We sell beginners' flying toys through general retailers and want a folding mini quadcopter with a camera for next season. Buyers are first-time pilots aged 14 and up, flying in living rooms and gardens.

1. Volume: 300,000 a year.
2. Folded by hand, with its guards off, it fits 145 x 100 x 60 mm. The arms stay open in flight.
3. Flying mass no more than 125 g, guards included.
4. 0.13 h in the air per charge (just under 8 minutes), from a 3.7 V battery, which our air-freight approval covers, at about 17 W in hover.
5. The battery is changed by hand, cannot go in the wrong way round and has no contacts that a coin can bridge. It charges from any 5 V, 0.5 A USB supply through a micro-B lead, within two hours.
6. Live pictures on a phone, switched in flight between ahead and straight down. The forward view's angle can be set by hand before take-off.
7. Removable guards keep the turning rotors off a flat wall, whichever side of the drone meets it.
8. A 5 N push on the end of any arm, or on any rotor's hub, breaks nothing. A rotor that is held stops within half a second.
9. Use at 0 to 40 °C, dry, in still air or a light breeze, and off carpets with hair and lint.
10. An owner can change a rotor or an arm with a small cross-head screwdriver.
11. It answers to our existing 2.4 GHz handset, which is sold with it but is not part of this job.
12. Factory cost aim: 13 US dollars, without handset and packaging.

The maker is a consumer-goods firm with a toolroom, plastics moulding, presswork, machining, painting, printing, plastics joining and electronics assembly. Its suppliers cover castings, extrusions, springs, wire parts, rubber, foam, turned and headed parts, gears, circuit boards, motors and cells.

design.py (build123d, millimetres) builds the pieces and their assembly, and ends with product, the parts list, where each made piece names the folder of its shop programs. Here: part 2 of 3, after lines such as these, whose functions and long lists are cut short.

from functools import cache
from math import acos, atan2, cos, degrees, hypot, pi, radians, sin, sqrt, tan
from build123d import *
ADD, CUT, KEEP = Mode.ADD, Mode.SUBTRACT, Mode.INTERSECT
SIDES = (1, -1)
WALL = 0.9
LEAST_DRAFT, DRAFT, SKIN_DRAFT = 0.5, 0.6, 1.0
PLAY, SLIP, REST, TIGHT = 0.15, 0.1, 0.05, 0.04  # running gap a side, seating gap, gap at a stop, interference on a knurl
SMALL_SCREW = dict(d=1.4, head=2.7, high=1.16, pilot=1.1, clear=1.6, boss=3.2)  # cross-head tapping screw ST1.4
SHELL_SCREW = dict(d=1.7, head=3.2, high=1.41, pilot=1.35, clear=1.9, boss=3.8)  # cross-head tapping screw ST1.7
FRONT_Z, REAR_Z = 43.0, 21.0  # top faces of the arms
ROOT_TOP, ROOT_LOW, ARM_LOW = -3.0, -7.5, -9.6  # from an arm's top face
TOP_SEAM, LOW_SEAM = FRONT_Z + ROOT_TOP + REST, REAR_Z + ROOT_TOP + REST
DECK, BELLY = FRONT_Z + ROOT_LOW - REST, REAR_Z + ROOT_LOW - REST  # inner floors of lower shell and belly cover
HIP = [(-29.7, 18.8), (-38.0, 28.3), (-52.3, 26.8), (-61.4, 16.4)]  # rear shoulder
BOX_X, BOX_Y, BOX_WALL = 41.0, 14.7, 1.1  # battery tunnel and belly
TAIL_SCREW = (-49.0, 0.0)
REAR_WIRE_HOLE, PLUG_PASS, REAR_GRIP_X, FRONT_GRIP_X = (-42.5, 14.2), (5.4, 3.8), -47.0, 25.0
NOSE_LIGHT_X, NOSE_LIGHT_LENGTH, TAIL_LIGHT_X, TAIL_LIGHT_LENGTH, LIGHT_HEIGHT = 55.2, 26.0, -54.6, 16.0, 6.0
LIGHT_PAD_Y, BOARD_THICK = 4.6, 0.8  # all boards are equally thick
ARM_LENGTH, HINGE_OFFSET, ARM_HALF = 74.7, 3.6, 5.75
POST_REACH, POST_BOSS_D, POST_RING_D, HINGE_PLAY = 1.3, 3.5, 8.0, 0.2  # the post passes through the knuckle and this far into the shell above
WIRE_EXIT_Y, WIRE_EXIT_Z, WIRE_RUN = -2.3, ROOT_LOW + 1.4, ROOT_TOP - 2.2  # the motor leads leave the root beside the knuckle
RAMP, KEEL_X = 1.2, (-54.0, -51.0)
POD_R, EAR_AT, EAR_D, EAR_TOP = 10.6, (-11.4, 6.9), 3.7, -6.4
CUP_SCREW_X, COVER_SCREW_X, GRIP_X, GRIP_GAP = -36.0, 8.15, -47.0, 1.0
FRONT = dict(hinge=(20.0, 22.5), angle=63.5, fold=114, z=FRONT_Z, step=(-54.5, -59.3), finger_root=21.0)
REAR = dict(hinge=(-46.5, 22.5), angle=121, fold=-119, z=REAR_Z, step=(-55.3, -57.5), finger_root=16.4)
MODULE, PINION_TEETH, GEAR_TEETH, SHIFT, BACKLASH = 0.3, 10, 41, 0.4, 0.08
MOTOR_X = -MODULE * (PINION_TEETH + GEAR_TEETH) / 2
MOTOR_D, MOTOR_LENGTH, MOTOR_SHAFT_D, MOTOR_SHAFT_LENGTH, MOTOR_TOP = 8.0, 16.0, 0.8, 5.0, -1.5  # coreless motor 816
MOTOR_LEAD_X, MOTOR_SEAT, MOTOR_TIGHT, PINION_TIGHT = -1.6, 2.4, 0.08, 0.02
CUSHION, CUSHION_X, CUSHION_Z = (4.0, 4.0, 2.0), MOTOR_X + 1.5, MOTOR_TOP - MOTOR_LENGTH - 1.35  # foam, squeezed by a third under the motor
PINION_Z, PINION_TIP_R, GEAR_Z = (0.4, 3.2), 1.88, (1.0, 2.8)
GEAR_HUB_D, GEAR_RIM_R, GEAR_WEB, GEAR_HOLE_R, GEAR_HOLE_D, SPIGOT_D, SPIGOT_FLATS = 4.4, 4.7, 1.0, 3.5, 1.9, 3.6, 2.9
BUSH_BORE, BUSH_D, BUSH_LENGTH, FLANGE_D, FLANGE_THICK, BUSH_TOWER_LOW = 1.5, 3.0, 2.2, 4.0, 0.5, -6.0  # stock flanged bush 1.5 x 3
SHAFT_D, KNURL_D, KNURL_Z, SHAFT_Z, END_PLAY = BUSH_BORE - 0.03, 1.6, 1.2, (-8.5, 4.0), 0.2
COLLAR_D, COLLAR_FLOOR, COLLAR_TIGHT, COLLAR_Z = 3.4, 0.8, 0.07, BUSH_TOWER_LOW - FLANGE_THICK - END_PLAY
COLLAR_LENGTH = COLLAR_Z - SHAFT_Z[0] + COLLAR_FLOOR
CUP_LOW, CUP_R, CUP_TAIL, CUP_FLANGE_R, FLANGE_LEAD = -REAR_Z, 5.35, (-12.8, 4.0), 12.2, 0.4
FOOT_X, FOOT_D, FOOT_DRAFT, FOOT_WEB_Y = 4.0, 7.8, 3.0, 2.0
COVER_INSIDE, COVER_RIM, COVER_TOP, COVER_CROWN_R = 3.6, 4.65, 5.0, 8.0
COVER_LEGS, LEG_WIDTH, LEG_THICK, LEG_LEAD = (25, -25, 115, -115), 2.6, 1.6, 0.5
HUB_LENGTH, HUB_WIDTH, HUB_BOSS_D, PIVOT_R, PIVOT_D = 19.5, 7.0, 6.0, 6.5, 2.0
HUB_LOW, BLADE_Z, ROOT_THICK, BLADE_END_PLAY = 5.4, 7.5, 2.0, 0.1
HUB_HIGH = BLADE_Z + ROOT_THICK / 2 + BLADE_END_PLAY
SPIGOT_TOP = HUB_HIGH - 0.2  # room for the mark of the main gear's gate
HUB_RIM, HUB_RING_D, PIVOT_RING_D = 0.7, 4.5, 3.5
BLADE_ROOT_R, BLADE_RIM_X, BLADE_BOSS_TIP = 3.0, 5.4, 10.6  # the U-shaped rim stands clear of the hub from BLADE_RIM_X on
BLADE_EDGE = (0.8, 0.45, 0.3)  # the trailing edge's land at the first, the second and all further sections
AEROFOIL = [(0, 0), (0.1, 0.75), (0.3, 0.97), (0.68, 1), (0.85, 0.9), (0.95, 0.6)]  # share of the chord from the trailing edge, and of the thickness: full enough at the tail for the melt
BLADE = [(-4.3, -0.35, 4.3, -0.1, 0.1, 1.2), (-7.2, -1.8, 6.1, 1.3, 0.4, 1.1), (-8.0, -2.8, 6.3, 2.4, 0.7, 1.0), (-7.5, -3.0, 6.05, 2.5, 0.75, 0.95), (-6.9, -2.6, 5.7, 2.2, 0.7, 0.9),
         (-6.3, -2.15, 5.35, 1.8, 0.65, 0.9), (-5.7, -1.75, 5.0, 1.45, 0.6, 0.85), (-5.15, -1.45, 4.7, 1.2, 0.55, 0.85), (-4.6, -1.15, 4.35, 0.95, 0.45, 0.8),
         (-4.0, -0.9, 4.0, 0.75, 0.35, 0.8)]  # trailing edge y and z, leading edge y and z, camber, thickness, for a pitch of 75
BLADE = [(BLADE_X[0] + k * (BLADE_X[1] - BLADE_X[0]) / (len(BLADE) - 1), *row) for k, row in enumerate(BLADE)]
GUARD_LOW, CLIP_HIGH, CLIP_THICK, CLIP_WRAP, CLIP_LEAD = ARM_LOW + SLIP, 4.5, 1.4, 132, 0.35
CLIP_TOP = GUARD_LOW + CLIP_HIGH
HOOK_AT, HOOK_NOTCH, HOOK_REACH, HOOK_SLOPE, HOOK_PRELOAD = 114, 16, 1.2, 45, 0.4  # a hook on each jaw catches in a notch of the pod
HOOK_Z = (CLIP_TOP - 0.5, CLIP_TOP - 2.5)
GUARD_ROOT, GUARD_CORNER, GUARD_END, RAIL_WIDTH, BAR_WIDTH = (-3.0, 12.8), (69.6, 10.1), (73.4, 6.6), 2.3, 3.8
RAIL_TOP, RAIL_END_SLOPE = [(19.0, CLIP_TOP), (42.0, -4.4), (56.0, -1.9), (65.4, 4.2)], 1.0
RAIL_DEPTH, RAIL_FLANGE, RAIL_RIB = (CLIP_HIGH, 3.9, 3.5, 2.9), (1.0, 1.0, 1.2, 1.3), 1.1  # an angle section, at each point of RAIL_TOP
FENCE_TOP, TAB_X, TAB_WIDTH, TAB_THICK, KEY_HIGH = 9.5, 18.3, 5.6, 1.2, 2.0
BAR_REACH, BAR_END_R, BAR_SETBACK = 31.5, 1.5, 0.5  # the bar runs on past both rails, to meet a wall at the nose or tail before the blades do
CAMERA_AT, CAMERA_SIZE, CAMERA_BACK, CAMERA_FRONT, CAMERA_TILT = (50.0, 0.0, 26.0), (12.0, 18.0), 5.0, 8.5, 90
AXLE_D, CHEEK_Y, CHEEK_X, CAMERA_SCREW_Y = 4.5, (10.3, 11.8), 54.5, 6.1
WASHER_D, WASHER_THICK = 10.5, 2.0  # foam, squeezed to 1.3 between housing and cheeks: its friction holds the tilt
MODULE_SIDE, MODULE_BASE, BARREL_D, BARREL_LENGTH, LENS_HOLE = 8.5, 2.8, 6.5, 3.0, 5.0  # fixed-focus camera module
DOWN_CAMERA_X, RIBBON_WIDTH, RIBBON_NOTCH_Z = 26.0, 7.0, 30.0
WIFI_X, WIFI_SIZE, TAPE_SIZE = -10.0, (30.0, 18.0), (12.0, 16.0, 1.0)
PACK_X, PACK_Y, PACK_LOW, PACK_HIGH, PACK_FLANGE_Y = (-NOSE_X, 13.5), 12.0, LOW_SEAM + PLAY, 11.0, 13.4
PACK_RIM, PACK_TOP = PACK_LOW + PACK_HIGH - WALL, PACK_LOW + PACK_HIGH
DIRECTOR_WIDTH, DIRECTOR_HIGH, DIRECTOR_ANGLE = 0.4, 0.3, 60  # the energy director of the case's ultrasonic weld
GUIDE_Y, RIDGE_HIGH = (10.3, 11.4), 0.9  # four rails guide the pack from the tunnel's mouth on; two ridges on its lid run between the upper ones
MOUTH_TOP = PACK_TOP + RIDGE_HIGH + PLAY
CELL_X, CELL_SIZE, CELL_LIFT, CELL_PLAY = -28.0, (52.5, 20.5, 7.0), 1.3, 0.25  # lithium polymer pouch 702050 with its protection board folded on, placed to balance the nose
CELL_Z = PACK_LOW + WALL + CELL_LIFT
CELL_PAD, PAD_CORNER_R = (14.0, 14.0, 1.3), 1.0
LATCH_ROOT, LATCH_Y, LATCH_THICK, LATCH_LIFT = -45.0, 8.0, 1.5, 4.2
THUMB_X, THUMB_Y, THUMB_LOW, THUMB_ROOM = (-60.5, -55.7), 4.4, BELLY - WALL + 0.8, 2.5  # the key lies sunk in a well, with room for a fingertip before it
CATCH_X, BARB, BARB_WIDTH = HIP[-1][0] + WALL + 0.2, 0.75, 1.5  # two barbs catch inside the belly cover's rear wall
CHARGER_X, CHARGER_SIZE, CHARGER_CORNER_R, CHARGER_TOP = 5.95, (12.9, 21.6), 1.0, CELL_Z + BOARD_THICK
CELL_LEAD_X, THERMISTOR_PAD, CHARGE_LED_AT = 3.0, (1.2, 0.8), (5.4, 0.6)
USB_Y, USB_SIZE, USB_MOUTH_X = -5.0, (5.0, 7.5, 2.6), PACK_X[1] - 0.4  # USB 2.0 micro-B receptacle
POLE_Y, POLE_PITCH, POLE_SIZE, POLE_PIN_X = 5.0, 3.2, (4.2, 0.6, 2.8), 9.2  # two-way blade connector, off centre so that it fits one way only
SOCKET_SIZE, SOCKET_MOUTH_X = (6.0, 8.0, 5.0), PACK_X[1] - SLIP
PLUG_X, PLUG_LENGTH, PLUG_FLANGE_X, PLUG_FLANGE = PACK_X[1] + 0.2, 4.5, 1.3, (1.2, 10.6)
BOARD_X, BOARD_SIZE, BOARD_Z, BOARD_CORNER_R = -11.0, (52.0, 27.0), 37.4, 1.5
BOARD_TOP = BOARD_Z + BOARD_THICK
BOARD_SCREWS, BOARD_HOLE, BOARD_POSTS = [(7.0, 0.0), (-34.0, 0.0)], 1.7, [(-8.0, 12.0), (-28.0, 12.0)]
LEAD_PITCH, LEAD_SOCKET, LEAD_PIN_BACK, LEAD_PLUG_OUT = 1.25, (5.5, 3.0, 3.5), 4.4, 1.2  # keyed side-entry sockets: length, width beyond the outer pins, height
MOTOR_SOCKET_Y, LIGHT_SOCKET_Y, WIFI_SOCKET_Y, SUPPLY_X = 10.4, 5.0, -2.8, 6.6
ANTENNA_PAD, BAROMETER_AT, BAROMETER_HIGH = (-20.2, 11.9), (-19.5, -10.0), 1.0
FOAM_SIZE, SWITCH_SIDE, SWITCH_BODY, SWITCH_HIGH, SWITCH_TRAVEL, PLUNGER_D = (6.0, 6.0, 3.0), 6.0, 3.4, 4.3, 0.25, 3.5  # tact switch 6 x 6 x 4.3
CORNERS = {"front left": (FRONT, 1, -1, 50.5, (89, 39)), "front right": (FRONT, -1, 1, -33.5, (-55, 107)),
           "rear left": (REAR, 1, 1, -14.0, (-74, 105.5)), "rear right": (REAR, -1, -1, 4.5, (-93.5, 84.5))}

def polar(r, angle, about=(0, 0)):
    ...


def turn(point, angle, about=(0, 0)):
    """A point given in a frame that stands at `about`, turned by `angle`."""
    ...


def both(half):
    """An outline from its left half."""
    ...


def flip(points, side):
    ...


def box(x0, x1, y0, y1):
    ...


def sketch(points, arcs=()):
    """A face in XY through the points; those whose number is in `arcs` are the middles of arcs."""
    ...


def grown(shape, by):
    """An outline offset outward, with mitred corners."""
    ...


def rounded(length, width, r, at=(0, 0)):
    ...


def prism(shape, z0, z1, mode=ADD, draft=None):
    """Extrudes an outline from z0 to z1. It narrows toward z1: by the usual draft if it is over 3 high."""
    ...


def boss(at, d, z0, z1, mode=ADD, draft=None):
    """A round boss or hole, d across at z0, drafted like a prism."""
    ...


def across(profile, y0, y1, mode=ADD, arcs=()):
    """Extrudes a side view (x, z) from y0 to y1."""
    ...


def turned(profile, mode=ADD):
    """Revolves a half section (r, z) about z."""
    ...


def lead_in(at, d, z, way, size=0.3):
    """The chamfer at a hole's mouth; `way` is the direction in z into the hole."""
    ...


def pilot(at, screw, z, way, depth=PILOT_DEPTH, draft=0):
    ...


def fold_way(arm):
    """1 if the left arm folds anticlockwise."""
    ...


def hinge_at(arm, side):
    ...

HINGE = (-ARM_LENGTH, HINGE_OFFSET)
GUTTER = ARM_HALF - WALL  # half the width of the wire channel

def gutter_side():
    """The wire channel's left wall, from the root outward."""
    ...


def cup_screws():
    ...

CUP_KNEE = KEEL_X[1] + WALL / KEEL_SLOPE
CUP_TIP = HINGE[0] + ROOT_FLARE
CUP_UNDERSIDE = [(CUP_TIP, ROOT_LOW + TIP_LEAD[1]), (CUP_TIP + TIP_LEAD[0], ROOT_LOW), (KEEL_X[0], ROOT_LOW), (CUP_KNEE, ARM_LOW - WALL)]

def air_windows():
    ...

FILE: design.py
def cup_of(foot):
    """Closes the arm from below and hoods the motor; the front ones stand on a long foot."""
    low = ARM_LOW - WALL
    slant = degrees(acos((CUP_R - CUP_TAIL[1]) / (MOTOR_X - CUP_TAIL[0])))
    hood = sketch([*[polar(CUP_R, a, (MOTOR_X, 0)) for a in (slant - 180, 0, 180 - slant)], *[polar(CUP_TAIL[1], a, (CUP_TAIL[0], 0)) for a in (180 - slant, 180, 180 + slant)]], arcs=[1, 4])
    with BuildPart() as cup:
        with BuildSketch(Plane.XY.offset(low)):
            Circle(POD_R)
            Polygon(*box(KEEL_X[1] + 0.9, 0, -ARM_HALF, ARM_HALF), align=None)
            with Locations(*cup_screws()[:2]):
                Circle(EAR_D / 2)
        extrude(amount=WALL)
        flange = sketch([(0, 0), *[polar(CUP_FLANGE_R, a) for a in (-CLIP_WRAP, 0, CLIP_WRAP)]], arcs=[2])  # the guard's clip rests on it, and rides up its bevel
        prism(flange, low, ARM_LOW - FLANGE_LEAD)
        prism(flange, ARM_LOW - FLANGE_LEAD, ARM_LOW, draft=50)
        with BuildPart():  # the tongue that closes the root's channel; its bevelled tip rides onto the shell's floor as the arm swings
            across([*CUP_UNDERSIDE, (CUP_KNEE + 4, low), (CUP_KNEE + 4, ARM_LOW), (CUP_KNEE + 0.3, ARM_LOW),
                    (KEEL_X[0] + 0.3, ROOT_LOW + WALL), (CUP_TIP, ROOT_LOW + WALL)], -ARM_HALF, ARM_HALF)
            prism(grown(both(gutter_side()), -PLAY), low, 0, KEEP, 0)
        for side in SIDES:
            prism(flip(box(CUP_SCREW_X + 5, CUP_SCREW_X + 13, GUTTER - 1.2, GUTTER - 0.1), side), ARM_LOW, ARM_LOW + 1.0, draft=3)
        prism(hood, low, CUP_LOW, draft=SKIN_DRAFT)
        chamfer(cup.edges().group_by(Axis.Z)[0], 0.5)
        if foot:
            boss((FOOT_X, 0), FOOT_D, low, -FRONT_Z, draft=FOOT_DRAFT)
            fillet(cup.edges().group_by(Axis.Z)[0], 0.8)
            for side in SIDES:  # two webs brace it on the hood
                prism(flip(box(MOTOR_X + 3.5, FOOT_X, FOOT_WEB_Y - 0.6, FOOT_WEB_Y + 0.5), side), low, CUP_LOW + 2)
            boss((FOOT_X, 0), FOOT_D - 1.8, ARM_LOW, -FRONT_Z + 1.4, CUT, FOOT_DRAFT)
        prism(grown(hood, -WALL - 0.05), ARM_LOW, CUP_LOW + WALL, CUT, SKIN_DRAFT)
        prism(rounded(*CUSHION[:2], PAD_CORNER_R, (CUSHION_X, 0)), CUP_LOW + WALL, CUSHION_Z)
        for window in air_windows():  # the rotor's wash enters at the arm's vents, cools the motor and leaves here
            prism(window, CUP_LOW, low - WALL, CUT)
        for at in cup_screws():
            boss(at, SMALL_SCREW["clear"], low, ARM_LOW, CUT)
    return cup.part


@cache
def make_front_cup():
    return cup_of(True)


@cache
def make_rear_cup():
    return cup_of(False)


@cache
def make_gear_cover():
    with BuildPart() as cover:
        boss((0, 0), 2 * (POD_R - 0.1), 0, COVER_RIM, draft=SKIN_DRAFT)
        fillet(cover.edges().group_by(Axis.Z)[-1], 0.6)
        boss((0, 0), 2 * COVER_CROWN_R + 0.7, COVER_RIM, COVER_TOP, draft=45)
        for angle in COVER_LEGS:  # they centre the cover on the pod and keep the guard's clip down
            leg, end = [turn(p, angle) for p in box(POD_R, POD_R + LEG_THICK, -LEG_WIDTH / 2, LEG_WIDTH / 2)], CLIP_TOP + SLIP
            prism([turn(p, angle) for p in box(POD_R - 0.6, POD_R + LEG_THICK, -LEG_WIDTH / 2, LEG_WIDTH / 2)], 0, 1.2, draft=3)
            prism(leg, 0, end + LEG_LEAD)
            prism(grown(leg, -REST), end + LEG_LEAD, end, draft=40)
        with BuildPart(mode=CUT):
            boss((0, 0), 2 * (POD_R - 0.1 - WALL), 0, COVER_INSIDE, draft=SKIN_DRAFT)
            boss((0, 0), 2 * COVER_CROWN_R - 0.2, COVER_INSIDE, COVER_TOP - WALL, draft=45)
            boss((MOTOR_X, 0), 2 * PINION_TIP_R + 0.5, 0, MOTOR_TOP + MOTOR_SHAFT_LENGTH + 0.3)  # room for the pinion and the motor's shaft
            boss((COVER_SCREW_X, 0), 2.9, COVER_TOP - WALL, 0, CUT)
            prism(box(COVER_SCREW_X, POD_R, -1.3, 1.3), COVER_INSIDE, 0, CUT)
        pilot((COVER_SCREW_X, 0), SMALL_SCREW, 0, 1, COVER_INSIDE)
        boss((0, 0), GEAR_HUB_D + 0.8, COVER_INSIDE, COVER_TOP, CUT)
    return cover.part


def rail_side(depths):
    """The side view of a guard's rails, from their top down by these depths."""
    x0, x1 = GUARD_ROOT[0] - 1, GUARD_END[0] + 1
    with BuildSketch(Plane.XZ, mode=Mode.PRIVATE) as view:
        with BuildLine():
            lines = RAIL_TOP, [(x, z - depth) for (x, z), depth in zip(RAIL_TOP, depths)]
            for line in lines:
                Line((x0, line[0][1]), line[0])
                Spline(*line, tangents=[(1, 0), (1, RAIL_END_SLOPE)])
                Line(line[-1], (x1, line[-1][1]))
            for x, k in ((x0, 0), (x1, -1)):
                Line(*[(x, line[k][1]) for line in lines])
        make_face()
    return view.sketch


def guard_hook(side):
    """Its sloping face is drawn HOOK_PRELOAD into the edge of the pod's notch: the jaw presses there and draws the clip home."""
    x, y = polar(POD_R, HOOK_AT)
    tip = polar(HOOK_REACH, 180 + HOOK_SLOPE, (x, y - HOOK_PRELOAD))
    return flip([polar(1.4, HOOK_SLOPE, (x, y - HOOK_PRELOAD)), tip, (tip[0] - 0.6, tip[1]), polar(POD_R + 0.6, CLIP_WRAP - 2), polar(POD_R + 1.1, HOOK_AT + 6)], side)


@cache
def make_guard():
    inside, top, wide = POD_R + REST / 2, RAIL_TOP[-1][1], GUARD_ROOT[1] + 1
    bend = degrees(atan2(GUARD_CORNER[1] - GUARD_END[1], GUARD_END[0] - GUARD_CORNER[0]))
    bar = GUARD_END[0] - BAR_WIDTH
    outline = both([(GUARD_ROOT[0] - 1, GUARD_ROOT[1] - 1.7), GUARD_ROOT, GUARD_CORNER, GUARD_END])
    opening = [(GUARD_ROOT[0] - 1, GUARD_ROOT[1] - RAIL_WIDTH), (bar - 2.6, GUARD_CORNER[1] - RAIL_WIDTH + 0.1), (bar, GUARD_CORNER[1] - RAIL_WIDTH + 0.1 - 2.6 * tan(radians(bend)))]
    with BuildPart() as guard:
        extrude(rail_side(RAIL_DEPTH), wide, both=True)
        with BuildPart(mode=CUT):  # leaves a rib under the outer edge of rails and bar
            prism(grown(both([(GUARD_ROOT[0] + 3, GUARD_ROOT[1] - 0.1), GUARD_CORNER, GUARD_END]), -RAIL_RIB), GUARD_LOW, top - 0.5)
            extrude(rail_side(RAIL_FLANGE), wide, both=True, mode=CUT)
        prism(outline, top, GUARD_LOW - 1, KEEP)
        with BuildPart():  # the long bar, an angle section like the rails
            front = GUARD_END[0] - BAR_SETBACK
            prism(rounded(BAR_WIDTH, 2 * BAR_REACH, BAR_END_R, (front - BAR_WIDTH / 2, 0)), top, top - RAIL_DEPTH[-1])
            prism(box(bar - 1, front - RAIL_RIB, -BAR_REACH - 1, BAR_REACH + 1), GUARD_LOW, top - RAIL_FLANGE[-1], CUT)
        prism(both(opening), GUARD_LOW - 1, FENCE_TOP, CUT, 0)
        with BuildPart():  # the fence that stands before the blades' tips
            prism(both([(bar - 8, GUARD_CORNER[1] + 0.2), (GUARD_CORNER[0], GUARD_CORNER[1] - 0.05), GUARD_END]), top, FENCE_TOP, draft=10)
            prism(both([(bar - 9, opening[1][1]), (opening[1][0] + 1.4, opening[1][1]), (bar + 1.6, opening[2][1] - 0.2)]), FENCE_TOP, top, CUT)
            across([(bar - 9, top - 1), (bar - 2.5, top - 1), (bar - 2.5, top + 0.5), (bar - 0.5, FENCE_TOP + 1), (bar - 9, FENCE_TOP + 1)], -15, 15, CUT)
        prism(rounded(TAB_X - POD_R + 1, TAB_WIDTH, 1.0, ((TAB_X + POD_R - 1) / 2, 0)), CLIP_TOP, CLIP_TOP - TAB_THICK)  # the tab that pulls it off
        prism(box(POD_R - 1, POD_R + LEG_THICK, -TAB_WIDTH / 2 - 0.25, TAB_WIDTH / 2 + 0.25), CLIP_TOP, CLIP_TOP + KEY_HIGH)  # a key between the gear cover's legs
        boss((0, 0), 2 * (inside + CLIP_LEAD + 0.1), CLIP_TOP + KEY_HIGH, GUARD_LOW, CUT, 0)
        with BuildPart() as clip:  # its bevels find the slot between the cover's legs and the cup's flange
            ring = [polar(r, a) for r, angles in ((inside + CLIP_THICK, (-CLIP_WRAP, 0, CLIP_WRAP)), (inside, (CLIP_WRAP - 3, 0, 3 - CLIP_WRAP))) for a in angles]
            prism(sketch(ring, arcs=[1, 4]), CLIP_TOP, GUARD_LOW)
            chamfer(clip.edges().group_by(Axis.Z)[0] + clip.edges().group_by(Axis.Z)[-1], CLIP_LEAD)
        for side in SIDES:
            prism(guard_hook(side), *HOOK_Z)
    return guard.part


# ======================================================================== rotor drive
def gear_outline(teeth, shift, tip):
    """Teeth of 20 degrees, the first on +x; each flank is the arc through three points of its involute."""
    pitch, pressure = MODULE * teeth / 2, radians(20)
    base, root = pitch * cos(pressure), pitch - (1.35 - shift) * MODULE
    involute = lambda r: tan(acos(base / r)) - acos(base / r)
    half = lambda r: degrees((MODULE * (pi / 2 + 2 * shift * tan(pressure)) - BACKLASH / 2) / (2 * pitch) + involute(pitch) - involute(max(r, base)))
    radii, outline = [max(root, base) + (tip - max(root, base)) * f for f in (0, 0.4, 1)], []
    for k in range(teeth):
        mid, step = 360 * k / teeth, 360 / teeth
        for way in SIDES:
            outline.append(Edge.make_three_point_arc(*[polar(r, mid + way * half(r)) for r in radii]))
            if root < base:
                outline.append(Edge.make_line(polar(root, mid + way * half(root)), polar(base, mid + way * half(root))))
        outline.append(Edge.make_three_point_arc(*[polar(tip, mid + a * half(tip)) for a in (-1, 0, 1)]))
        outline.append(Edge.make_three_point_arc(*[polar(root, a) for a in (mid + half(root), mid + step / 2, mid + step - half(root))]))
    face = Face(Wire(outline))
    return face if face.normal_at().Z > 0 else -face


def spigot_outline(play):
    with BuildSketch() as shape:
        Circle(SPIGOT_D / 2 + play)
        Rectangle(2 * SPIGOT_D, SPIGOT_FLATS + 2 * play, mode=KEEP)
    return shape.face()


@cache
def make_pinion():
    with BuildPart() as pinion:
        prism(gear_outline(PINION_TEETH, SHIFT, PINION_TIP_R), *PINION_Z)
        boss((0, 0), MOTOR_SHAFT_D - PINION_TIGHT, *PINION_Z, CUT)
        lead_in((0, 0), MOTOR_SHAFT_D - PINION_TIGHT, PINION_Z[0], 1, 0.1)
    return pinion.part


@cache
def make_main_gear():
    with BuildPart() as gear:
        prism(gear_outline(GEAR_TEETH, -SHIFT, MODULE * (GEAR_TEETH / 2 + 1 - SHIFT)), *GEAR_Z)
        boss((0, 0), GEAR_HUB_D, GEAR_Z[0], FLANGE_THICK)
        boss((0, 0), GEAR_HUB_D, GEAR_Z[1], HUB_LOW)
        prism(spigot_outline(0), HUB_LOW, SPIGOT_TOP - 0.25)
        prism(spigot_outline(0), SPIGOT_TOP - 0.25, SPIGOT_TOP, draft=30)
        turned(box(GEAR_HUB_D / 2, GEAR_RIM_R, GEAR_Z[0], GEAR_Z[1] - GEAR_WEB), CUT)
        for k in range(4):
            boss(polar(GEAR_HOLE_R, 45 + 90 * k), GEAR_HOLE_D, *GEAR_Z, CUT)
        boss((0, 0), KNURL_D - TIGHT, FLANGE_THICK, SHAFT_Z[1], CUT, 0)
        lead_in((0, 0), KNURL_D - TIGHT, FLANGE_THICK, 1, 0.2)
        pilot((0, 0), SMALL_SCREW, SPIGOT_TOP, -1, 3.5)
    return gear.part


def shaft_profile(journal=SHAFT_D):
    r, head = journal / 2, KNURL_D / 2
    return [(0, SHAFT_Z[0]), (SHAFT_D / 2 - 0.15, SHAFT_Z[0]), (r, SHAFT_Z[0] + 0.3), (r, KNURL_Z - 0.2), (head, KNURL_Z), (head, SHAFT_Z[1] - 0.3), (head - 0.15, SHAFT_Z[1]), (0, SHAFT_Z[1])]


@cache
def make_rotor_shaft():
    with BuildPart() as shaft:  # only the smooth, ground journal passes the bushes; the thicker end is knurled for the gear, and drawn plain
        turned(shaft_profile())
    return shaft.part


@cache
def make_bush():
    bore, r = BUSH_BORE / 2, BUSH_D / 2
    with BuildPart() as bush:
        turned([(bore + 0.1, FLANGE_THICK), (FLANGE_D / 2, FLANGE_THICK), (FLANGE_D / 2, 0), (r, 0), (r, 0.3 - BUSH_LENGTH), (r - 0.15, -BUSH_LENGTH),
                (bore + 0.1, -BUSH_LENGTH), (bore, 0.1 - BUSH_LENGTH), (bore, FLANGE_THICK - 0.1)])
    return bush.part


@cache
def make_collar():
    """A cap: pressed home on the shaft's end, it leaves the end play."""
    with BuildPart() as collar:
        boss((0, 0), COLLAR_D, 0, -COLLAR_LENGTH)
        boss((0, 0), SHAFT_D - COLLAR_TIGHT, 0, COLLAR_FLOOR - COLLAR_LENGTH, CUT)
        lead_in((0, 0), SHAFT_D - COLLAR_TIGHT, 0, -1, 0.15)
    return collar.part


@cache
def make_motor_can():
    r = MOTOR_D / 2
    with BuildPart() as can:
        turned([(0, -3), (MOTOR_SHAFT_D / 2 + 0.02, -3), (MOTOR_SHAFT_D / 2 + 0.02, 0), (r - 0.3, 0), (r, -0.3), (r, 1 - MOTOR_LENGTH), (r - 0.2, 1 - MOTOR_LENGTH),
                (r - 0.2, -MOTOR_LENGTH), (0, -MOTOR_LENGTH)])
    return can.part


@cache
def make_motor_shaft():
    with BuildPart() as shaft:
        boss((0, 0), MOTOR_SHAFT_D, -2.95, MOTOR_SHAFT_LENGTH, draft=0)
    return shaft.part


@cache
def tapping_screw(d, head, high, length):
    with BuildPart() as screw:
        turned([(0, -length), (0.15, -length), (d / 2, 0.8 * d - length), (d / 2, 0), (head / 2, 0), (head / 2, 0.58 * high), (0.35 * head, high), (0, high)])
        with BuildSketch(Plane.XY.offset(high)):
            Rectangle(0.55 * head, 0.15 * head)
            Rectangle(0.15 * head, 0.55 * head)
        extrude(amount=-0.53 * high, mode=CUT)
    return screw.part


def make_small_screw():
    return tapping_screw(SMALL_SCREW["d"], SMALL_SCREW["head"], SMALL_SCREW["high"], 4)


def make_shell_screw():
    return tapping_screw(SHELL_SCREW["d"], SHELL_SCREW["head"], SHELL_SCREW["high"], 5)


# ======================================================================== rotor
PIVOTS = [(PIVOT_R, 0), (-PIVOT_R, 0)]


@cache
def make_lower_hub():
    with BuildPart() as hub:
        prism(rounded(HUB_LENGTH, HUB_WIDTH, HUB_WIDTH / 2), HUB_LOW, HUB_LOW + WALL)
        boss((0, 0), HUB_BOSS_D, HUB_LOW + WALL, HUB_HIGH)
        for at in PIVOTS:
            boss(at, PIVOT_D, HUB_LOW + WALL, HUB_HIGH + 0.7)
            boss(at, PIVOT_D, HUB_HIGH + 0.7, HUB_HIGH + WALL, draft=30)
        prism(spigot_outline(PLAY / 2), HUB_LOW, HUB_HIGH, CUT)
    return hub.part


@cache
def make_upper_hub():
    face = HUB_HIGH + WALL
    with BuildPart() as hub:
        prism(rounded(HUB_LENGTH, HUB_WIDTH, HUB_WIDTH / 2), HUB_HIGH, face + WALL)
        with BuildSketch(Plane.XY.offset(face)):
            SlotOverall(HUB_LENGTH - 2 * HUB_RIM, HUB_WIDTH - 2 * HUB_RIM)
            Circle(HUB_RING_D / 2, mode=CUT)
            Rectangle(HUB_LENGTH, HUB_RIM, mode=CUT)
            with Locations(*PIVOTS):
                Circle(PIVOT_RING_D / 2, mode=CUT)
                Rectangle(HUB_RIM, HUB_WIDTH, mode=CUT)
            Circle(SMALL_SCREW["head"] / 2 + 0.2)
        extrude(amount=WALL, mode=CUT)
        boss((0, 0), SMALL_SCREW["clear"], HUB_HIGH, face, CUT)
        for at in PIVOTS:
            boss(at, PIVOT_D + PLAY, HUB_HIGH, face + WALL, CUT)
    return hub.part


def mean_line(row, share):
    """The point of a section's mean line at this share of the chord from the trailing edge."""
    _, y0, z0, y1, z1, camber, _ = row
    return y0 + share * (y1 - y0), z0 + share * (z1 - z0) + 4 * share * (1 - share) * camber


def aerofoil(row, land):
    """One curve from the thin trailing edge over the back, round the nose and back along the face."""
    skin = lambda way: [(row[0], y, z + way * (full * row[6] + land * (1 - full) * (share < 0.5)) / 2) for share, full in AEROFOIL for y, z in [mean_line(row, share)]]
    points = [*skin(1), (row[0], *mean_line(row, 1)), *skin(-1)[::-1]]
    spacing = [sqrt(1 - share) for share, _ in AEROFOIL]
    return Wire([Edge.make_spline([Vector(p) for p in points], parameters=[*(-s for s in spacing), 0, *spacing[::-1]]), Edge.make_line(points[-1], points[0])])


@cache
def make_blade_b():
    """Turns anticlockwise; its origin is its pivot."""
    top, r, first = ROOT_THICK / 2, BLADE_ROOT_R, BLADE[0]
    with BuildPart() as blade:
        add(Solid.make_loft([aerofoil(row, BLADE_EDGE[min(k, 2)]) for k, row in enumerate(BLADE)]))
        for side in SIDES:  # rounded corners at the tip
            x, y = BLADE[-1][0], BLADE[-1][3]
            prism(sketch(flip([(x + 0.05, y - 1.3), (x - 0.35, y - 0.3), (x - 1.4, y + 0.25), (x - 1.4, y + 1), (x + 1, y + 1), (x + 1, y - 1.3)], side), arcs=[1]), -2, 2, CUT, 0)
        prism(sketch([(0, r), (-r, 0), (0, -r), (first[0] + 0.8, -r), (BLADE_BOSS_TIP - 1.6, -1.9), (BLADE_BOSS_TIP, 0), (BLADE_BOSS_TIP - 1.6, 1.9), (first[0] + 0.8, r)], arcs=[1, 5]), -top, top)
        prism(sketch([(BLADE_RIM_X, 0.2 - r), (BLADE_BOSS_TIP - 1.6, -1.85), (BLADE_BOSS_TIP - 0.05, 0), (BLADE_BOSS_TIP - 1.6, 1.85), (BLADE_RIM_X, r - 0.2)], arcs=[2]), top, top + 0.6, draft=12)
        prism([(0.9, 0.2 - r), (first[0], first[1]), (first[0], 0.2 - r)], first[2] - 0.4, first[2] + 0.4)
        prism(sketch([(first[0] - 0.3, -2.0), (BLADE_BOSS_TIP - 2.3, -1.1), (BLADE_BOSS_TIP - 1.2, 0), (BLADE_BOSS_TIP - 2.3, 1.1), (first[0] - 0.3, 2.0)], arcs=[2]), top + 1, top - 0.7, CUT)
        boss((0, 0), PIVOT_D + HINGE_PLAY, -top, top, CUT)
    return blade.part


@cache
def make_blade_a():
    return mirror(make_blade_b(), Plane.XZ)


# ======================================================================== cameras: z is the line of sight, x points down
CAMERA_WALL = CAMERA_FRONT - WALL
MODULE_BACK = CAMERA_WALL - BARREL_LENGTH - MODULE_BASE


def camera_room():
    return rounded(CAMERA_SIZE[0] - 2.4 * WALL, CAMERA_SIZE[1] - 2.4 * WALL, 1.3)


@cache
def make_camera_front():
    with BuildPart() as half:
        camera_axles(1)
        with BuildPart() as cup:
            prism(rounded(*CAMERA_SIZE, 2.5), 0, CAMERA_FRONT)
            chamfer(cup.edges().group_by(Axis.Z)[-1], 0.5)
        with BuildPart(mode=CUT):
            prism(camera_room(), 0, CAMERA_WALL)
            boss((0, 0), BARREL_D + 2.2, CAMERA_WALL, CAMERA_WALL - 2, CUT)
            boss((0, 0), BARREL_D + 2 * SLIP, CAMERA_WALL, CAMERA_WALL - 2)
            for side in SIDES:
                prism(flip(box(-1.7, 1.7, MODULE_SIDE / 2 + SLIP, CAMERA_SIZE[1] / 2), side), CAMERA_WALL, 0, CUT)
        for side in SIDES:
            pilot((0, side * CAMERA_SCREW_Y), SMALL_SCREW, 0, 1)
        prism(rounded(CAMERA_SIZE[0] - 3, CAMERA_SIZE[1] - 4, 1.5), CAMERA_FRONT, CAMERA_FRONT + 0.4, draft=30)
        boss((0, 0), LENS_HOLE, CAMERA_FRONT, CAMERA_WALL, CUT)
        lead_in((0, 0), LENS_HOLE, CAMERA_FRONT + 0.4, -1, 0.5)
    return half.part


def camera_axles(way):
    """The halves of the two axles that lie on one side of the housing's parting face."""
    with Locations(Rotation(90, 0, 0)):
        Cylinder(AXLE_D / 2, 2 * CHEEK_Y[1] + 0.6)
    prism(box(-AXLE_D, AXLE_D, -BOX_Y, BOX_Y), 0, -way * AXLE_D, CUT, 0)


@cache
def make_friction_washer():
    with BuildPart() as washer:
        boss((0, 0), WASHER_D, 0, WASHER_THICK)
        boss((0, 0), AXLE_D, 0, WASHER_THICK, CUT)
    return washer.part


RIBBON_SLOT_X = CAMERA_SIZE[0] / 2 - 2.2


@cache
def make_camera_back():
    floor = 1.2 * WALL - CAMERA_BACK
    with BuildPart() as half:
        camera_axles(-1)
        with BuildPart() as cup:
            prism(rounded(*CAMERA_SIZE, 2.5), 0, -CAMERA_BACK)
            chamfer(cup.edges().group_by(Axis.Z)[0], 0.5)
        with BuildPart(mode=CUT):
            prism(camera_room(), 0, floor)
            for side in SIDES:
                prism(flip(box(-2.55, 2.55, CAMERA_SCREW_Y - 2.55, CAMERA_SIZE[1] / 2), side), floor, 0, CUT)
        for side in SIDES:
            boss((0, side * CAMERA_SCREW_Y), SMALL_SCREW["head"] + 0.3, -CAMERA_BACK, -WALL, CUT)
            boss((0, side * CAMERA_SCREW_Y), SMALL_SCREW["clear"], -WALL, 0, CUT)
            prism(flip(box(-2.0, 2.0, 2.8, MODULE_SIDE / 2 - SLIP), side), floor, MODULE_BACK - SLIP)  # they hold the module forward and locate the front half
        prism(rounded(1.2, RIBBON_WIDTH, 0.4, (RIBBON_SLOT_X, 0)), floor, -CAMERA_BACK, CUT)
    return half.part


@cache
def make_camera_module():
    with BuildPart() as module:
        prism(rounded(MODULE_SIDE, MODULE_SIDE, 0.4), 0, MODULE_BASE)
        boss((0, 0), BARREL_D, MODULE_BASE, MODULE_BASE + BARREL_LENGTH)
        boss((0, 0), 3.6, MODULE_BASE + BARREL_LENGTH, MODULE_BASE + BARREL_LENGTH - 0.6, CUT, 55)
    return module.part


RIBBON_SOCKET_Y, WIFI_LEAD_X, WIFI_PLUG_HIGH = 4.4, 11.4, 2.6


@cache
def make_wifi_board():
    x, y = WIFI_SIZE[0] / 2, WIFI_SIZE[1] / 2
    with BuildPart() as board:
        prism(rounded(*WIFI_SIZE, 1.0), 0, BOARD_THICK)
        prism(box(-3, 5, -4, 4), BOARD_THICK, BOARD_THICK + 0.9)  # video and radio chip
        prism(box(-11, -6, 1.5, y - 2), BOARD_THICK, BOARD_THICK + 1.7)  # flash memory
        prism(box(-10, -6.8, -6, -3.5), BOARD_THICK, BOARD_THICK + 0.8)  # crystal
        prism(box(WIFI_LEAD_X - 3.2, WIFI_LEAD_X, WIFI_SOCKET_Y - 3.4, WIFI_SOCKET_Y + 3.4), BOARD_THICK, BOARD_THICK + WIFI_PLUG_HIGH, draft=0)  # keyed four-way socket with its plug
        for side in SIDES:  # sockets for the cameras' flat cables
            prism(flip(box(x - 3.4, x - 0.4, RIBBON_SOCKET_Y - 3.6, RIBBON_SOCKET_Y + 3.6), side), BOARD_THICK, BOARD_THICK + 1.1)
    return board.part


def pad_of(size):
    with BuildPart() as pad:
        prism(rounded(size[0], size[1], PAD_CORNER_R), 0, size[2], draft=0)
    return pad.part


def make_wifi_tape():
    return pad_of(TAPE_SIZE)


def make_barometer_foam():
    return pad_of(FOAM_SIZE)


def make_cell_pad():
    return pad_of(CELL_PAD)


def make_motor_cushion():
    return pad_of(CUSHION)


# ======================================================================== battery
def pack_plan(inset=0.0):
    return rounded(PACK_X[1] - PACK_X[0] - 2 * inset, 2 * (PACK_Y - inset), 1.6 - inset, (sum(PACK_X) / 2, 0))

def pack_ports():
    """The two windows in the pack's nose: y from, y to, and the top of the socket in each."""
    return [(y - size[1] / 2 - SLIP, y + size[1] / 2 + SLIP, CHARGER_TOP + size[2]) for y, size in ((POLE_Y, SOCKET_SIZE), (USB_Y, USB_SIZE))]


@cache
def make_battery_tray():
    floor, ends = PACK_LOW + WALL, [CELL_X + way * (CELL_SIZE[0] / 2 + CELL_PLAY) for way in (-1, 1)]
    with BuildPart() as tray:
        prism(pack_plan(), PACK_RIM, PACK_LOW)
        prism(box(PACK_X[0], HIP[-1][0] - REST, -PACK_FLANGE_Y, PACK_FLANGE_Y), PACK_RIM, PACK_LOW)  # the flange stops it at the tail
        across([(PACK_X[1] - 0.6, PACK_LOW), (PACK_X[1], PACK_LOW), (PACK_X[1], PACK_LOW + 0.6)], -PACK_Y, PACK_Y, CUT)  # lead-in
        prism(pack_plan(WALL), PACK_RIM, floor, CUT)
        with BuildSketch(mode=Mode.PRIVATE) as director:  # it runs along both sides and the tail, is drawn as moulded, and melts into the lid
            add(pack_plan((WALL - DIRECTOR_WIDTH) / 2))
            add(pack_plan((WALL + DIRECTOR_WIDTH) / 2), mode=CUT)
            add(sketch(box(PACK_X[1] - 2, PACK_X[1], -PACK_Y, PACK_Y)), mode=CUT)
        prism(director.face(), PACK_RIM, PACK_RIM + DIRECTOR_HIGH, draft=DIRECTOR_ANGLE / 2)
        prism(box(THUMB_X[0], LATCH_ROOT, -LATCH_Y, LATCH_Y), floor, PACK_LOW + LATCH_THICK)  # the latch's tongue, and a pad across its root
        prism(box(LATCH_ROOT, LATCH_ROOT + 5, 0.6 - PACK_Y, PACK_Y - 0.6), floor, PACK_LOW + LATCH_THICK + 0.3)
        for side in SIDES:
            prism(flip(box(LATCH_ROOT + 1, PACK_X[1] - 0.6, 8.2, 8.2 + WALL), side), floor, CELL_Z)  # cell and charge board lie on these
            for x, way in zip(ends, (-1, 1)):  # corners for the cell
                y = CELL_SIZE[1] / 2 + CELL_PLAY
                prism(flip([(x, y - 1.5), (x, y), (x - 2 * way, y), (x - 2 * way, PACK_Y - 0.6), (x + way * WALL, PACK_Y - 0.6), (x + way * WALL, y - 1.5)], side), floor, floor + 3)
        for y0, y1, _ in pack_ports():
            prism(box(PACK_X[1] - 2, PACK_X[1] + 1, y0 - SLIP, y1 + SLIP), PACK_RIM, CHARGER_TOP - SLIP, CUT)
        prism(both([(THUMB_X[0], LATCH_Y), (LATCH_ROOT, LATCH_Y), (LATCH_ROOT, LATCH_Y + WALL), (THUMB_X[0] - 0.9, LATCH_Y + WALL)]), PACK_LOW, floor, CUT)
        prism(box(*THUMB_X, -THUMB_Y, THUMB_Y), PACK_LOW, THUMB_LOW)  # thumb key: pressed 0.7 into its well, it frees the barbs
        prism(box(THUMB_X[0] + WALL, THUMB_X[1] - WALL, WALL - THUMB_Y, THUMB_Y - WALL), PACK_LOW + LATCH_THICK, THUMB_LOW + WALL, CUT)
        for k in (1, 2):
            x = THUMB_X[0] + k * (THUMB_X[1] - THUMB_X[0]) / 3
            prism(box(x - 0.5, x + 0.5, WALL - THUMB_Y, THUMB_Y - WALL), THUMB_LOW, THUMB_LOW - 0.3, draft=30)
        for y in (-LATCH_Y, LATCH_Y - BARB_WIDTH):
            across([(CATCH_X, PACK_LOW), (CATCH_X, LOW_SEAM - BARB), (CATCH_X + 0.6, LOW_SEAM - BARB), (CATCH_X + 2.6, PACK_LOW)], y, y + BARB_WIDTH)
    return tray.part


@cache
def make_battery_lid():
    with BuildPart() as lid:
        prism(pack_plan(), PACK_RIM, PACK_TOP)
        prism(box(PACK_X[0], HIP[-1][0] - REST, -PACK_FLANGE_Y, PACK_FLANGE_Y), PACK_RIM, MOUTH_TOP)
        for side in SIDES:
            y, nose = GUIDE_Y[0] - SLIP, PACK_X[1] - 1  # a ridge with its nose bent inward steers the pack between the upper rails
            prism(flip([(nose - 30, y - WALL), (nose - 30, y), (nose - 4, y), (nose, y - 1), (nose, y - 1 - WALL), (nose - 4, y - WALL)], side), PACK_TOP, PACK_TOP + RIDGE_HIGH)
            for x in (PACK_X[0] + 6, sum(PACK_X) / 2, PACK_X[1] - 6):  # lips that locate it for the ultrasonic weld
                prism(flip(box(x - 4, x + 4, PACK_Y - 1.95, PACK_Y - WALL - REST), side), PACK_RIM, PACK_RIM - WALL, draft=3)
            x = CHARGER_X - CHARGER_SIZE[0] / 2 + 0.5
            prism(flip(box(x, x + 1.1, 8.6, 10.4), side), PACK_RIM, CHARGER_TOP + REST)  # holds the charge board down
        prism(box(PACK_X[0] + WALL + REST, PACK_X[0] + 1.95, -7, 7), PACK_RIM, PACK_RIM - WALL, draft=3)
        for y0, y1, top in pack_ports():  # these close the windows above the sockets
            prism(box(PACK_X[1] - 1.05, PACK_X[1], y0, y1), PACK_RIM, top + REST)
        boss(CHARGE_LED_AT, 1.6, PACK_RIM, PACK_TOP + RIDGE_HIGH, CUT)  # the charging light shows here
        x = THUMB_X[1] - WALL / 2  # the stop for the thumb key
        prism(box(x - 0.55, x + 0.55, -3, 3), PACK_RIM, PACK_LOW + LATCH_THICK + (LATCH_ROOT - x + 1.5) * tan(radians(LATCH_LIFT)))
    return lid.part


@cache
def make_cell():
    with BuildPart() as cell:
        Box(*CELL_SIZE, align=(Align.CENTER, Align.CENTER, Align.MIN))
        fillet(cell.edges().filter_by(Axis.X), 1.5)
    return cell.part


POLES = [POLE_PITCH / 2, -POLE_PITCH / 2]  # plus, minus


@cache
def make_battery_socket():
    """Its origin is the lower edge of its mouth; the sprung contacts lie sunk behind two slits, out of reach of a coin or key."""
    (length, width, high), (reach, thick, wide) = SOCKET_SIZE, POLE_SIZE
    with BuildPart() as socket:
        prism(box(-length, 0, -width / 2, width / 2), 0, high, draft=0)
        for y in POLES:
            slit = both([(0, thick / 2 + 0.4), (-0.6, thick / 2 + REST), (-reach - 0.3, thick / 2 + REST)])
            prism([(x, y + v) for x, v in slit], (high - wide) / 2 - 0.3, (high + wide) / 2 + 0.3, CUT, 0)
    return socket.part


@cache
def make_battery_plug():
    """Its origin is the lower edge of the face that its two blades stand on."""
    (_, width, high), (reach, thick, wide) = SOCKET_SIZE, POLE_SIZE
    with BuildPart() as plug:
        prism(box(0, PLUG_LENGTH, -width / 2, width / 2), 0, high, draft=0)
        prism(box(PLUG_FLANGE_X, PLUG_FLANGE_X + PLUG_FLANGE[0], -PLUG_FLANGE[1] / 2, PLUG_FLANGE[1] / 2), 0, high, draft=0)
        for y in POLES:
            across([(x, high / 2 + z) for x, z in both([(0, wide / 2), (0.5 - reach, wide / 2), (-reach, wide / 2 - 0.5)])], y - thick / 2, y + thick / 2)
    return plug.part


@cache
def make_usb_socket():
    length, width, high = USB_SIZE
    section = lambda w: [(side * y, z) for side, way in ((1, 1), (-1, -1)) for y, z in [(width / 2 - 1 - w / 2, w), (width / 2 - w, 1 + w / 2), (width / 2 - w, high - w)][::way]]
    with BuildPart() as socket:
        extrude(Plane.YZ * sketch(section(0)), length, dir=(-1, 0, 0))
        extrude(Plane.YZ * sketch(section(0.3)), 3.5, dir=(-1, 0, 0), mode=CUT)
        prism(box(-3.5, -0.8, -2.5, 2.5), high - 1.2, high - 0.6)
    return socket.part


# ======================================================================== boards
WIRE_HOLE, POWER_HOLE, PIN_HOLE = 0.8, 1.3, 0.5
LEAD_Z = BOARD_TOP + LEAD_SOCKET[2] / 2
SOCKETS = {**{corner: (1 if arm is FRONT else -1, side * MOTOR_SOCKET_Y, 2) for corner, (arm, side, *_) in CORNERS.items()},
           "nose": (1, LIGHT_SOCKET_Y, 2), "tail": (-1, LIGHT_SOCKET_Y, 2), "Wi-Fi": (1, WIFI_SOCKET_Y, 4)}  # end of the board, y, ways


def socket_pins(name, back=LEAD_PIN_BACK):
    """A socket's pins from the first on, so far behind its mouth."""
    end, y, ways = SOCKETS[name]
    return [(BOARD_X + end * (BOARD_SIZE[0] / 2 - back), y + end * (k - (ways - 1) / 2) * LEAD_PITCH) for k in range(ways)]


def pole_holes(x):
    return [(x, POLE_Y + y) for y in POLES]


def board_of(x0, size, corner, drills):
    with BuildPart() as board:
        with BuildSketch():
            RectangleRounded(*size, corner)
            for holes, d in drills:
                with Locations(*[(x - x0, y) for x, y in holes]):
                    Circle(d / 2, mode=CUT)
        extrude(amount=BOARD_THICK)
    return board.part


@cache
def make_flight_board():
    pins = [pin for name in SOCKETS for pin in socket_pins(name)]
    return board_of(BOARD_X, BOARD_SIZE, BOARD_CORNER_R, [(BOARD_SCREWS, BOARD_HOLE), (pole_holes(SUPPLY_X), POWER_HOLE), (pins, PIN_HOLE), ([ANTENNA_PAD], WIRE_HOLE)])


@cache
def make_charge_board():
    return board_of(CHARGER_X, CHARGER_SIZE, CHARGER_CORNER_R, [(pole_holes(CELL_LEAD_X) + pole_holes(POLE_PIN_X), POWER_HOLE), ([THERMISTOR_PAD], WIRE_HOLE)])


@cache
def lead_socket(ways):
    """A side-entry socket with its plug pushed home; its origin is the lower edge of its mouth."""
    (length, ears, high), pins = LEAD_SOCKET, (ways - 1) * LEAD_PITCH / 2
    with BuildPart() as socket:
        prism(box(-length, 0, -pins - ears / 2, pins + ears / 2), 0, high, draft=0)
        prism(box(0, LEAD_PLUG_OUT, -pins - 0.9, pins + 0.9), 0.5, high - 0.6)
        prism(box(0, LEAD_PLUG_OUT, -0.4, 0.4), high - 0.6, high - 0.1)  # the plug's key
    return socket.part


def make_lead_socket():
    return lead_socket(2)


def make_wifi_socket():
    return lead_socket(4)


def light_board(length):
    with BuildPart() as board:
        with BuildSketch():
            RectangleRounded(length, LIGHT_HEIGHT, 0.5)
            with Locations((LIGHT_PAD_Y, 0), (-LIGHT_PAD_Y, 0)):
                Circle(WIRE_HOLE / 2, mode=CUT)
        extrude(amount=BOARD_THICK)
    return board.part


def make_nose_light():
    return light_board(NOSE_LIGHT_LENGTH)


def make_tail_light():
    return light_board(TAIL_LIGHT_LENGTH)


@cache
def make_switch_body():
    with BuildPart() as body:
        Box(SWITCH_SIDE, SWITCH_SIDE, SWITCH_BODY, align=(Align.CENTER, Align.CENTER, Align.MIN))
        boss((0, 0), PLUNGER_D + 0.1, SWITCH_BODY, SWITCH_BODY - 1.2 - SWITCH_TRAVEL, CUT)
    return body.part


@cache
def make_switch_plunger():
    with BuildPart() as plunger:
        boss((0, 0), PLUNGER_D, SWITCH_BODY - 1.2, SWITCH_HIGH)
    return plunger.part


# ======================================================================== places
def pod(corner):
    arm, side = CORNERS[corner][:2]
    return Pos(*hinge_at(arm, side), arm["z"]) * Rot(0, 0, side * arm["angle"]) * Pos(ARM_LENGTH, -side * fold_way(arm) * HINGE_OFFSET)


def hub_turn(corner):
    arm, side, _, heading, _ = CORNERS[corner]
    return heading - side * arm["angle"]


def rotor(corner):
    return pod(corner) * Rot(0, 0, hub_turn(corner))


def motor(corner):
    return pod(corner) * Pos(MOTOR_X, 0, MOTOR_TOP)


def blade(corner, k):
    return rotor(corner) * Rot(0, 0, 180 * k) * Pos(PIVOT_R, 0, BLADE_Z) * Rot(0, 0, CORNERS[corner][4][k])


def upward(x, y, z):
    """A screw that is driven from below."""
    return Pos(x, y, z) * Rot(180, 0, 0)


def socket_place(name):
    end, y, _ = SOCKETS[name]
    return Pos(BOARD_X + end * BOARD_SIZE[0] / 2, y, BOARD_TOP) * Rot(0, 0, 90 - 90 * end)


CAMERA = Pos(*CAMERA_AT) * Rot(0, 90, 0)
CLOCKWISE, ANTICLOCKWISE = ([c for c in CORNERS if CORNERS[c][2] == sense] for sense in (-1, 1))
FRONT_CORNERS, REAR_CORNERS = list(CORNERS)[:2], list(CORNERS)[2:]
LIGHT_Z = DECK + REST + LIGHT_HEIGHT / 2


# ======================================================================== cables
def placed(place, *point):
    return [round(v, 3) for v in (place * Pos(*point)).position]


def aimed(place, *direction):
    return [round(b - a, 3) for a, b in zip(placed(place, 0, 0, 0), placed(place, *direction))]


def cable(d, colour, *stations):
    return {"d": d, "finish": colour + " plastic", "through": [[body, list(point), list(heading)] for body, point, heading in stations]}


UP, DOWN, AHEAD, ASTERN = (0, 0, 1), (0, 0, -1), (1, 0, 0), (-1, 0, 0)
LEAD_D, POWER_LEAD_D, LEAD_BEND, POWER_BEND = 0.6, 1.3, 2.05, 4.6


def plugged(name, k, going_in=True):
    """The station where a lead meets its plug on the flight board."""
    return "body", (*socket_pins(name, -LEAD_PLUG_OUT)[k], LEAD_Z), (SOCKETS[name][0] * (-1 if going_in else 1), 0, 0)


def motor_lead(corner, k):
    """From the motor's end cap along the arm's channel and out beside the knuckle, then in a slack loop for the fold to a grip and its plug. Lead 0 is plus."""
    arm, side, sense = CORNERS[corner][:3]
    hand, lane, place = side * fold_way(arm), 1 - 2 * k, pod(corner)
    x, low, pinch = MOTOR_X + MOTOR_LEAD_X, MOTOR_TOP - MOTOR_LENGTH, lane * GRIP_GAP / 5
    in_arm = [((x, lane * 0.7, low), DOWN), ((x - LEAD_BEND, lane * 0.7, low - LEAD_BEND), ASTERN), ((x - 2 * LEAD_BEND, lane * 0.7, low), UP),
              ((x - 2 * LEAD_BEND, lane * 0.7, ARM_LOW + 1), UP), ((x - 8, lane * 1.2, WIRE_RUN), ASTERN), ((CUP_SCREW_X, lane * 3.2, WIRE_RUN), ASTERN),
              ((GRIP_X, pinch, -WALL - 2), ASTERN), ((KEEL_X[0] - 1, pinch, WIRE_RUN), ASTERN), ((HINGE[0] + 5, WIRE_EXIT_Y + pinch, WIRE_EXIT_Z), ASTERN),
              ((HINGE[0] - 1.6, WIRE_EXIT_Y + pinch, WIRE_EXIT_Z), ASTERN)]
    stations = [(f"{corner} arm", placed(place, p[0], hand * p[1], p[2]), aimed(place, d[0], hand * d[1], d[2])) for p, d in in_arm]
    if arm is REAR:
        gx, gy, z = REAR_GRIP_X + lane * 0.3, REAR_WIRE_HOLE[1], BELLY + 2 + lane * 0.3
        loop = [((-53.5, 12.2, z), ASTERN), ((-57.0, 14.5, z + 0.8), (0, 1, 0.4)), ((-54.2, 16.2, z + 3.2), (1, -0.1, 0.7)), ((gx - 1, gy, DECK - 8), (0.2, 0, 1)), ((gx, gy, DECK - WALL), UP), ((gx, gy, DECK + 1), UP)]
    else:
        gy, z = MOTOR_SOCKET_Y + side * -pinch, LEAD_Z + lane * 0.3
        loop = [((27.0, 14.2, z - 1.5), (1, 0.1, 0.1)), ((33.0, 15.4, z), AHEAD), ((35.8, 12.8, z), (0, -1, 0)), ((33.0, gy, LEAD_Z), ASTERN), ((FRONT_GRIP_X - 1, gy, LEAD_Z), ASTERN)]
    stations += [("body", (p[0], side * p[1], p[2]), (d[0], side * d[1], d[2])) for p, d in loop]
    return cable(LEAD_D, (("red", "blue"), ("white", "black"))[sense < 0][k], *stations, plugged(corner, k))


def light_lead(end, k):
    way, back = SOCKETS[end][0], {"nose": NOSE_LIGHT_X, "tail": TAIL_LIGHT_X}[end]
    y, (x, socket_y) = (1 - 2 * k) * LIGHT_PAD_Y, socket_pins(end, -LEAD_PLUG_OUT)[k]
    between = [("body", (x + 14, socket_y, LEAD_Z), ASTERN)] if end == "nose" else [("body", (TAIL_SCREW[0], y, LEAD_Z), AHEAD)]
    return cable(LEAD_D, ("red", "black")[k], ("body", (back, y, LIGHT_Z), (-way, 0, 0)), *between, plugged(end, k))


def wifi_lead(k):
    start = plugged("Wi-Fi", k, False)
    (x, y, _), lane, low = start[1], WIFI_SOCKET_Y - 0.5 + (k - 1.5) * 0.7, WIFI_TOP + WIFI_PLUG_HIGH - 0.8
    return cable(LEAD_D, ("red", "black", "yellow", "white")[k], start, ("body", (x + 4.5, y, BOARD_Z - 1), DOWN), ("body", (x + 4.5, lane, low + 6), DOWN),
                 ("body", (x - 2, lane, low), ASTERN), ("body", (WIFI_X + WIFI_LEAD_X, y, low), ASTERN))


def supply_lead(k):
    """From the battery plug up through the deck and over the sockets to the flight board."""
    (x, y), back, z, high = pole_holes(SUPPLY_X)[k], PLUG_X + PLUG_LENGTH, CHARGER_TOP + SOCKET_SIZE[2] / 2, BOARD_TOP + POWER_BEND
    return cable(POWER_LEAD_D, ("red", "black")[k], ("body", (back, y, z), AHEAD), ("body", (back + POWER_BEND, y, z + POWER_BEND), UP), ("body", (back + POWER_BEND, y, high - POWER_BEND), UP),
                 ("body", (back, y, high), ASTERN), ("body", (x + POWER_BEND, y, high), ASTERN), ("body", (x, y, BOARD_TOP), DOWN))


def cell_lead(d, colour, pad):
    x = CELL_X + CELL_SIZE[0] / 2
    return cable(d, colour, ("battery", (x, pad[1], CHARGER_TOP + pad[0] - x), AHEAD), ("battery", (*pad, CHARGER_TOP), DOWN))


WIFI_TOP = BELLY + TAPE_SIZE[2] + BOARD_THICK
RIBBON_SOCKET = lambda side, x=WIFI_X + WIFI_SIZE[0] / 2 - 0.4: ("body", (x, side * RIBBON_SOCKET_Y, WIFI_TOP + 0.55), ASTERN)


def cables():
    """Motor, light, Wi-Fi, supply and cell leads; the cameras' flat cables, 6 wide, the first with a slack loop for the tilt; two wire antennas, whose far ends are free."""
    return [*[motor_lead(corner, k) for corner in CORNERS for k in (0, 1)], *[light_lead(end, k) for end in ("nose", "tail") for k in (0, 1)], *[wifi_lead(k) for k in range(4)],
            *[supply_lead(k) for k in (0, 1)], *[cell_lead(POWER_LEAD_D, colour, pad) for colour, pad in zip(("red", "black"), pole_holes(CELL_LEAD_X))], cell_lead(LEAD_D, "white", THERMISTOR_PAD),
            cable(0.2, "orange", ("camera", placed(CAMERA, RIBBON_SLOT_X, 0, MODULE_BACK), ASTERN), ("camera", placed(CAMERA, RIBBON_SLOT_X, 0, -CAMERA_BACK - 0.3), ASTERN),
                  ("body", (BOX_X - 2, 0, CAMERA_AT[2] - RIBBON_SLOT_X), ASTERN), ("body", (DOWN_CAMERA_X + 4, -2, DECK - 4), ASTERN),
                  ("body", (DOWN_CAMERA_X - 4.5, -RIBBON_SOCKET_Y, LOW_SEAM + 2), (-0.6, 0, -1)), RIBBON_SOCKET(-1, PLUG_X + 2), RIBBON_SOCKET(-1)),
            cable(0.2, "orange", ("body", (DOWN_CAMERA_X - MODULE_SIDE / 2, 2, BELLY + BARREL_LENGTH + MODULE_BASE - 0.3), ASTERN), RIBBON_SOCKET(1, PLUG_X + 2), RIBBON_SOCKET(1)),
            cable(0.8, "white", ("body", (*ANTENNA_PAD, BOARD_TOP), UP), ("body", (ANTENNA_PAD[0] + 4, ANTENNA_PAD[1] + 1, BOARD_TOP + 3), AHEAD), ("body", (ANTENNA_PAD[0] + 26, ANTENNA_PAD[1] + 1.5, BOARD_TOP + 3), AHEAD)),
            cable(0.8, "grey", ("body", (WIFI_X - WIFI_SIZE[0] / 2, -8, WIFI_TOP - 0.4), ASTERN), ("body", (WIFI_X - WIFI_SIZE[0] / 2 - 30, -8, WIFI_TOP - 0.4), ASTERN))]


# ======================================================================== what moves, and how it goes together
def copies(name, *numbers):
    return [f"{name}-{n}" for n in numbers]


def kit(corner):
    """The names of one corner's copies."""
    n, sense = list(CORNERS).index(corner) + 1, CORNERS[corner][2]
    hand, m = "A" if sense < 0 else "B", (CLOCKWISE if sense < 0 else ANTICLOCKWISE).index(corner) + 1
    return dict(arm=f"{corner.capitalize()} arm-1", cup=f"Front cup-{n}" if n < 3 else f"Rear cup-{n - 2}", cup_screws=copies("Cup screw", 3 * n - 2, 3 * n - 1, 3 * n),
                cushion=f"Motor cushion-{n}", cover=f"Gear cover-{n}", cover_screw=f"Cover screw-{n}", bushes=copies("Bush", 2 * n - 1, 2 * n), can=f"Motor {hand}-{m}", spindle=f"Motor {hand} shaft-{m}",
                pinion=f"Pinion-{n}", gear=f"Main gear-{n}", shaft=f"Rotor shaft-{n}", collar=f"Collar-{n}", lower=f"Lower hub-{n}", upper=f"Upper hub-{n}",
                hub_screw=f"Hub screw-{n}", blades=copies(f"Blade {hand}", 2 * m - 1, 2 * m), guard=f"Guard-{n}", shell="Lower shell-1" if n < 3 else "Belly cover-1")


GUARD_OFF = 70  # the guards are pulled off before the arms fold
KITS = {corner: kit(corner) for corner in CORNERS}


def swung(corner, first, second):
    """The joint values that set a rotor's blades at these angles from radial, forward positive."""
    _, _, sense, _, drawn = CORNERS[corner]
    return {f"{corner} blade {k + 1}": angle - sense * drawn[k] for k, angle in enumerate((first, second))}


def stowed(corner):
    """Guard off, hub across the arm, both blades lying back along it."""
    sense = CORNERS[corner][2]
    return {f"{corner} guard": GUARD_OFF, **swung(corner, 93, -93), f"{corner} rotor": (90 - sense * hub_turn(corner)) % 360}
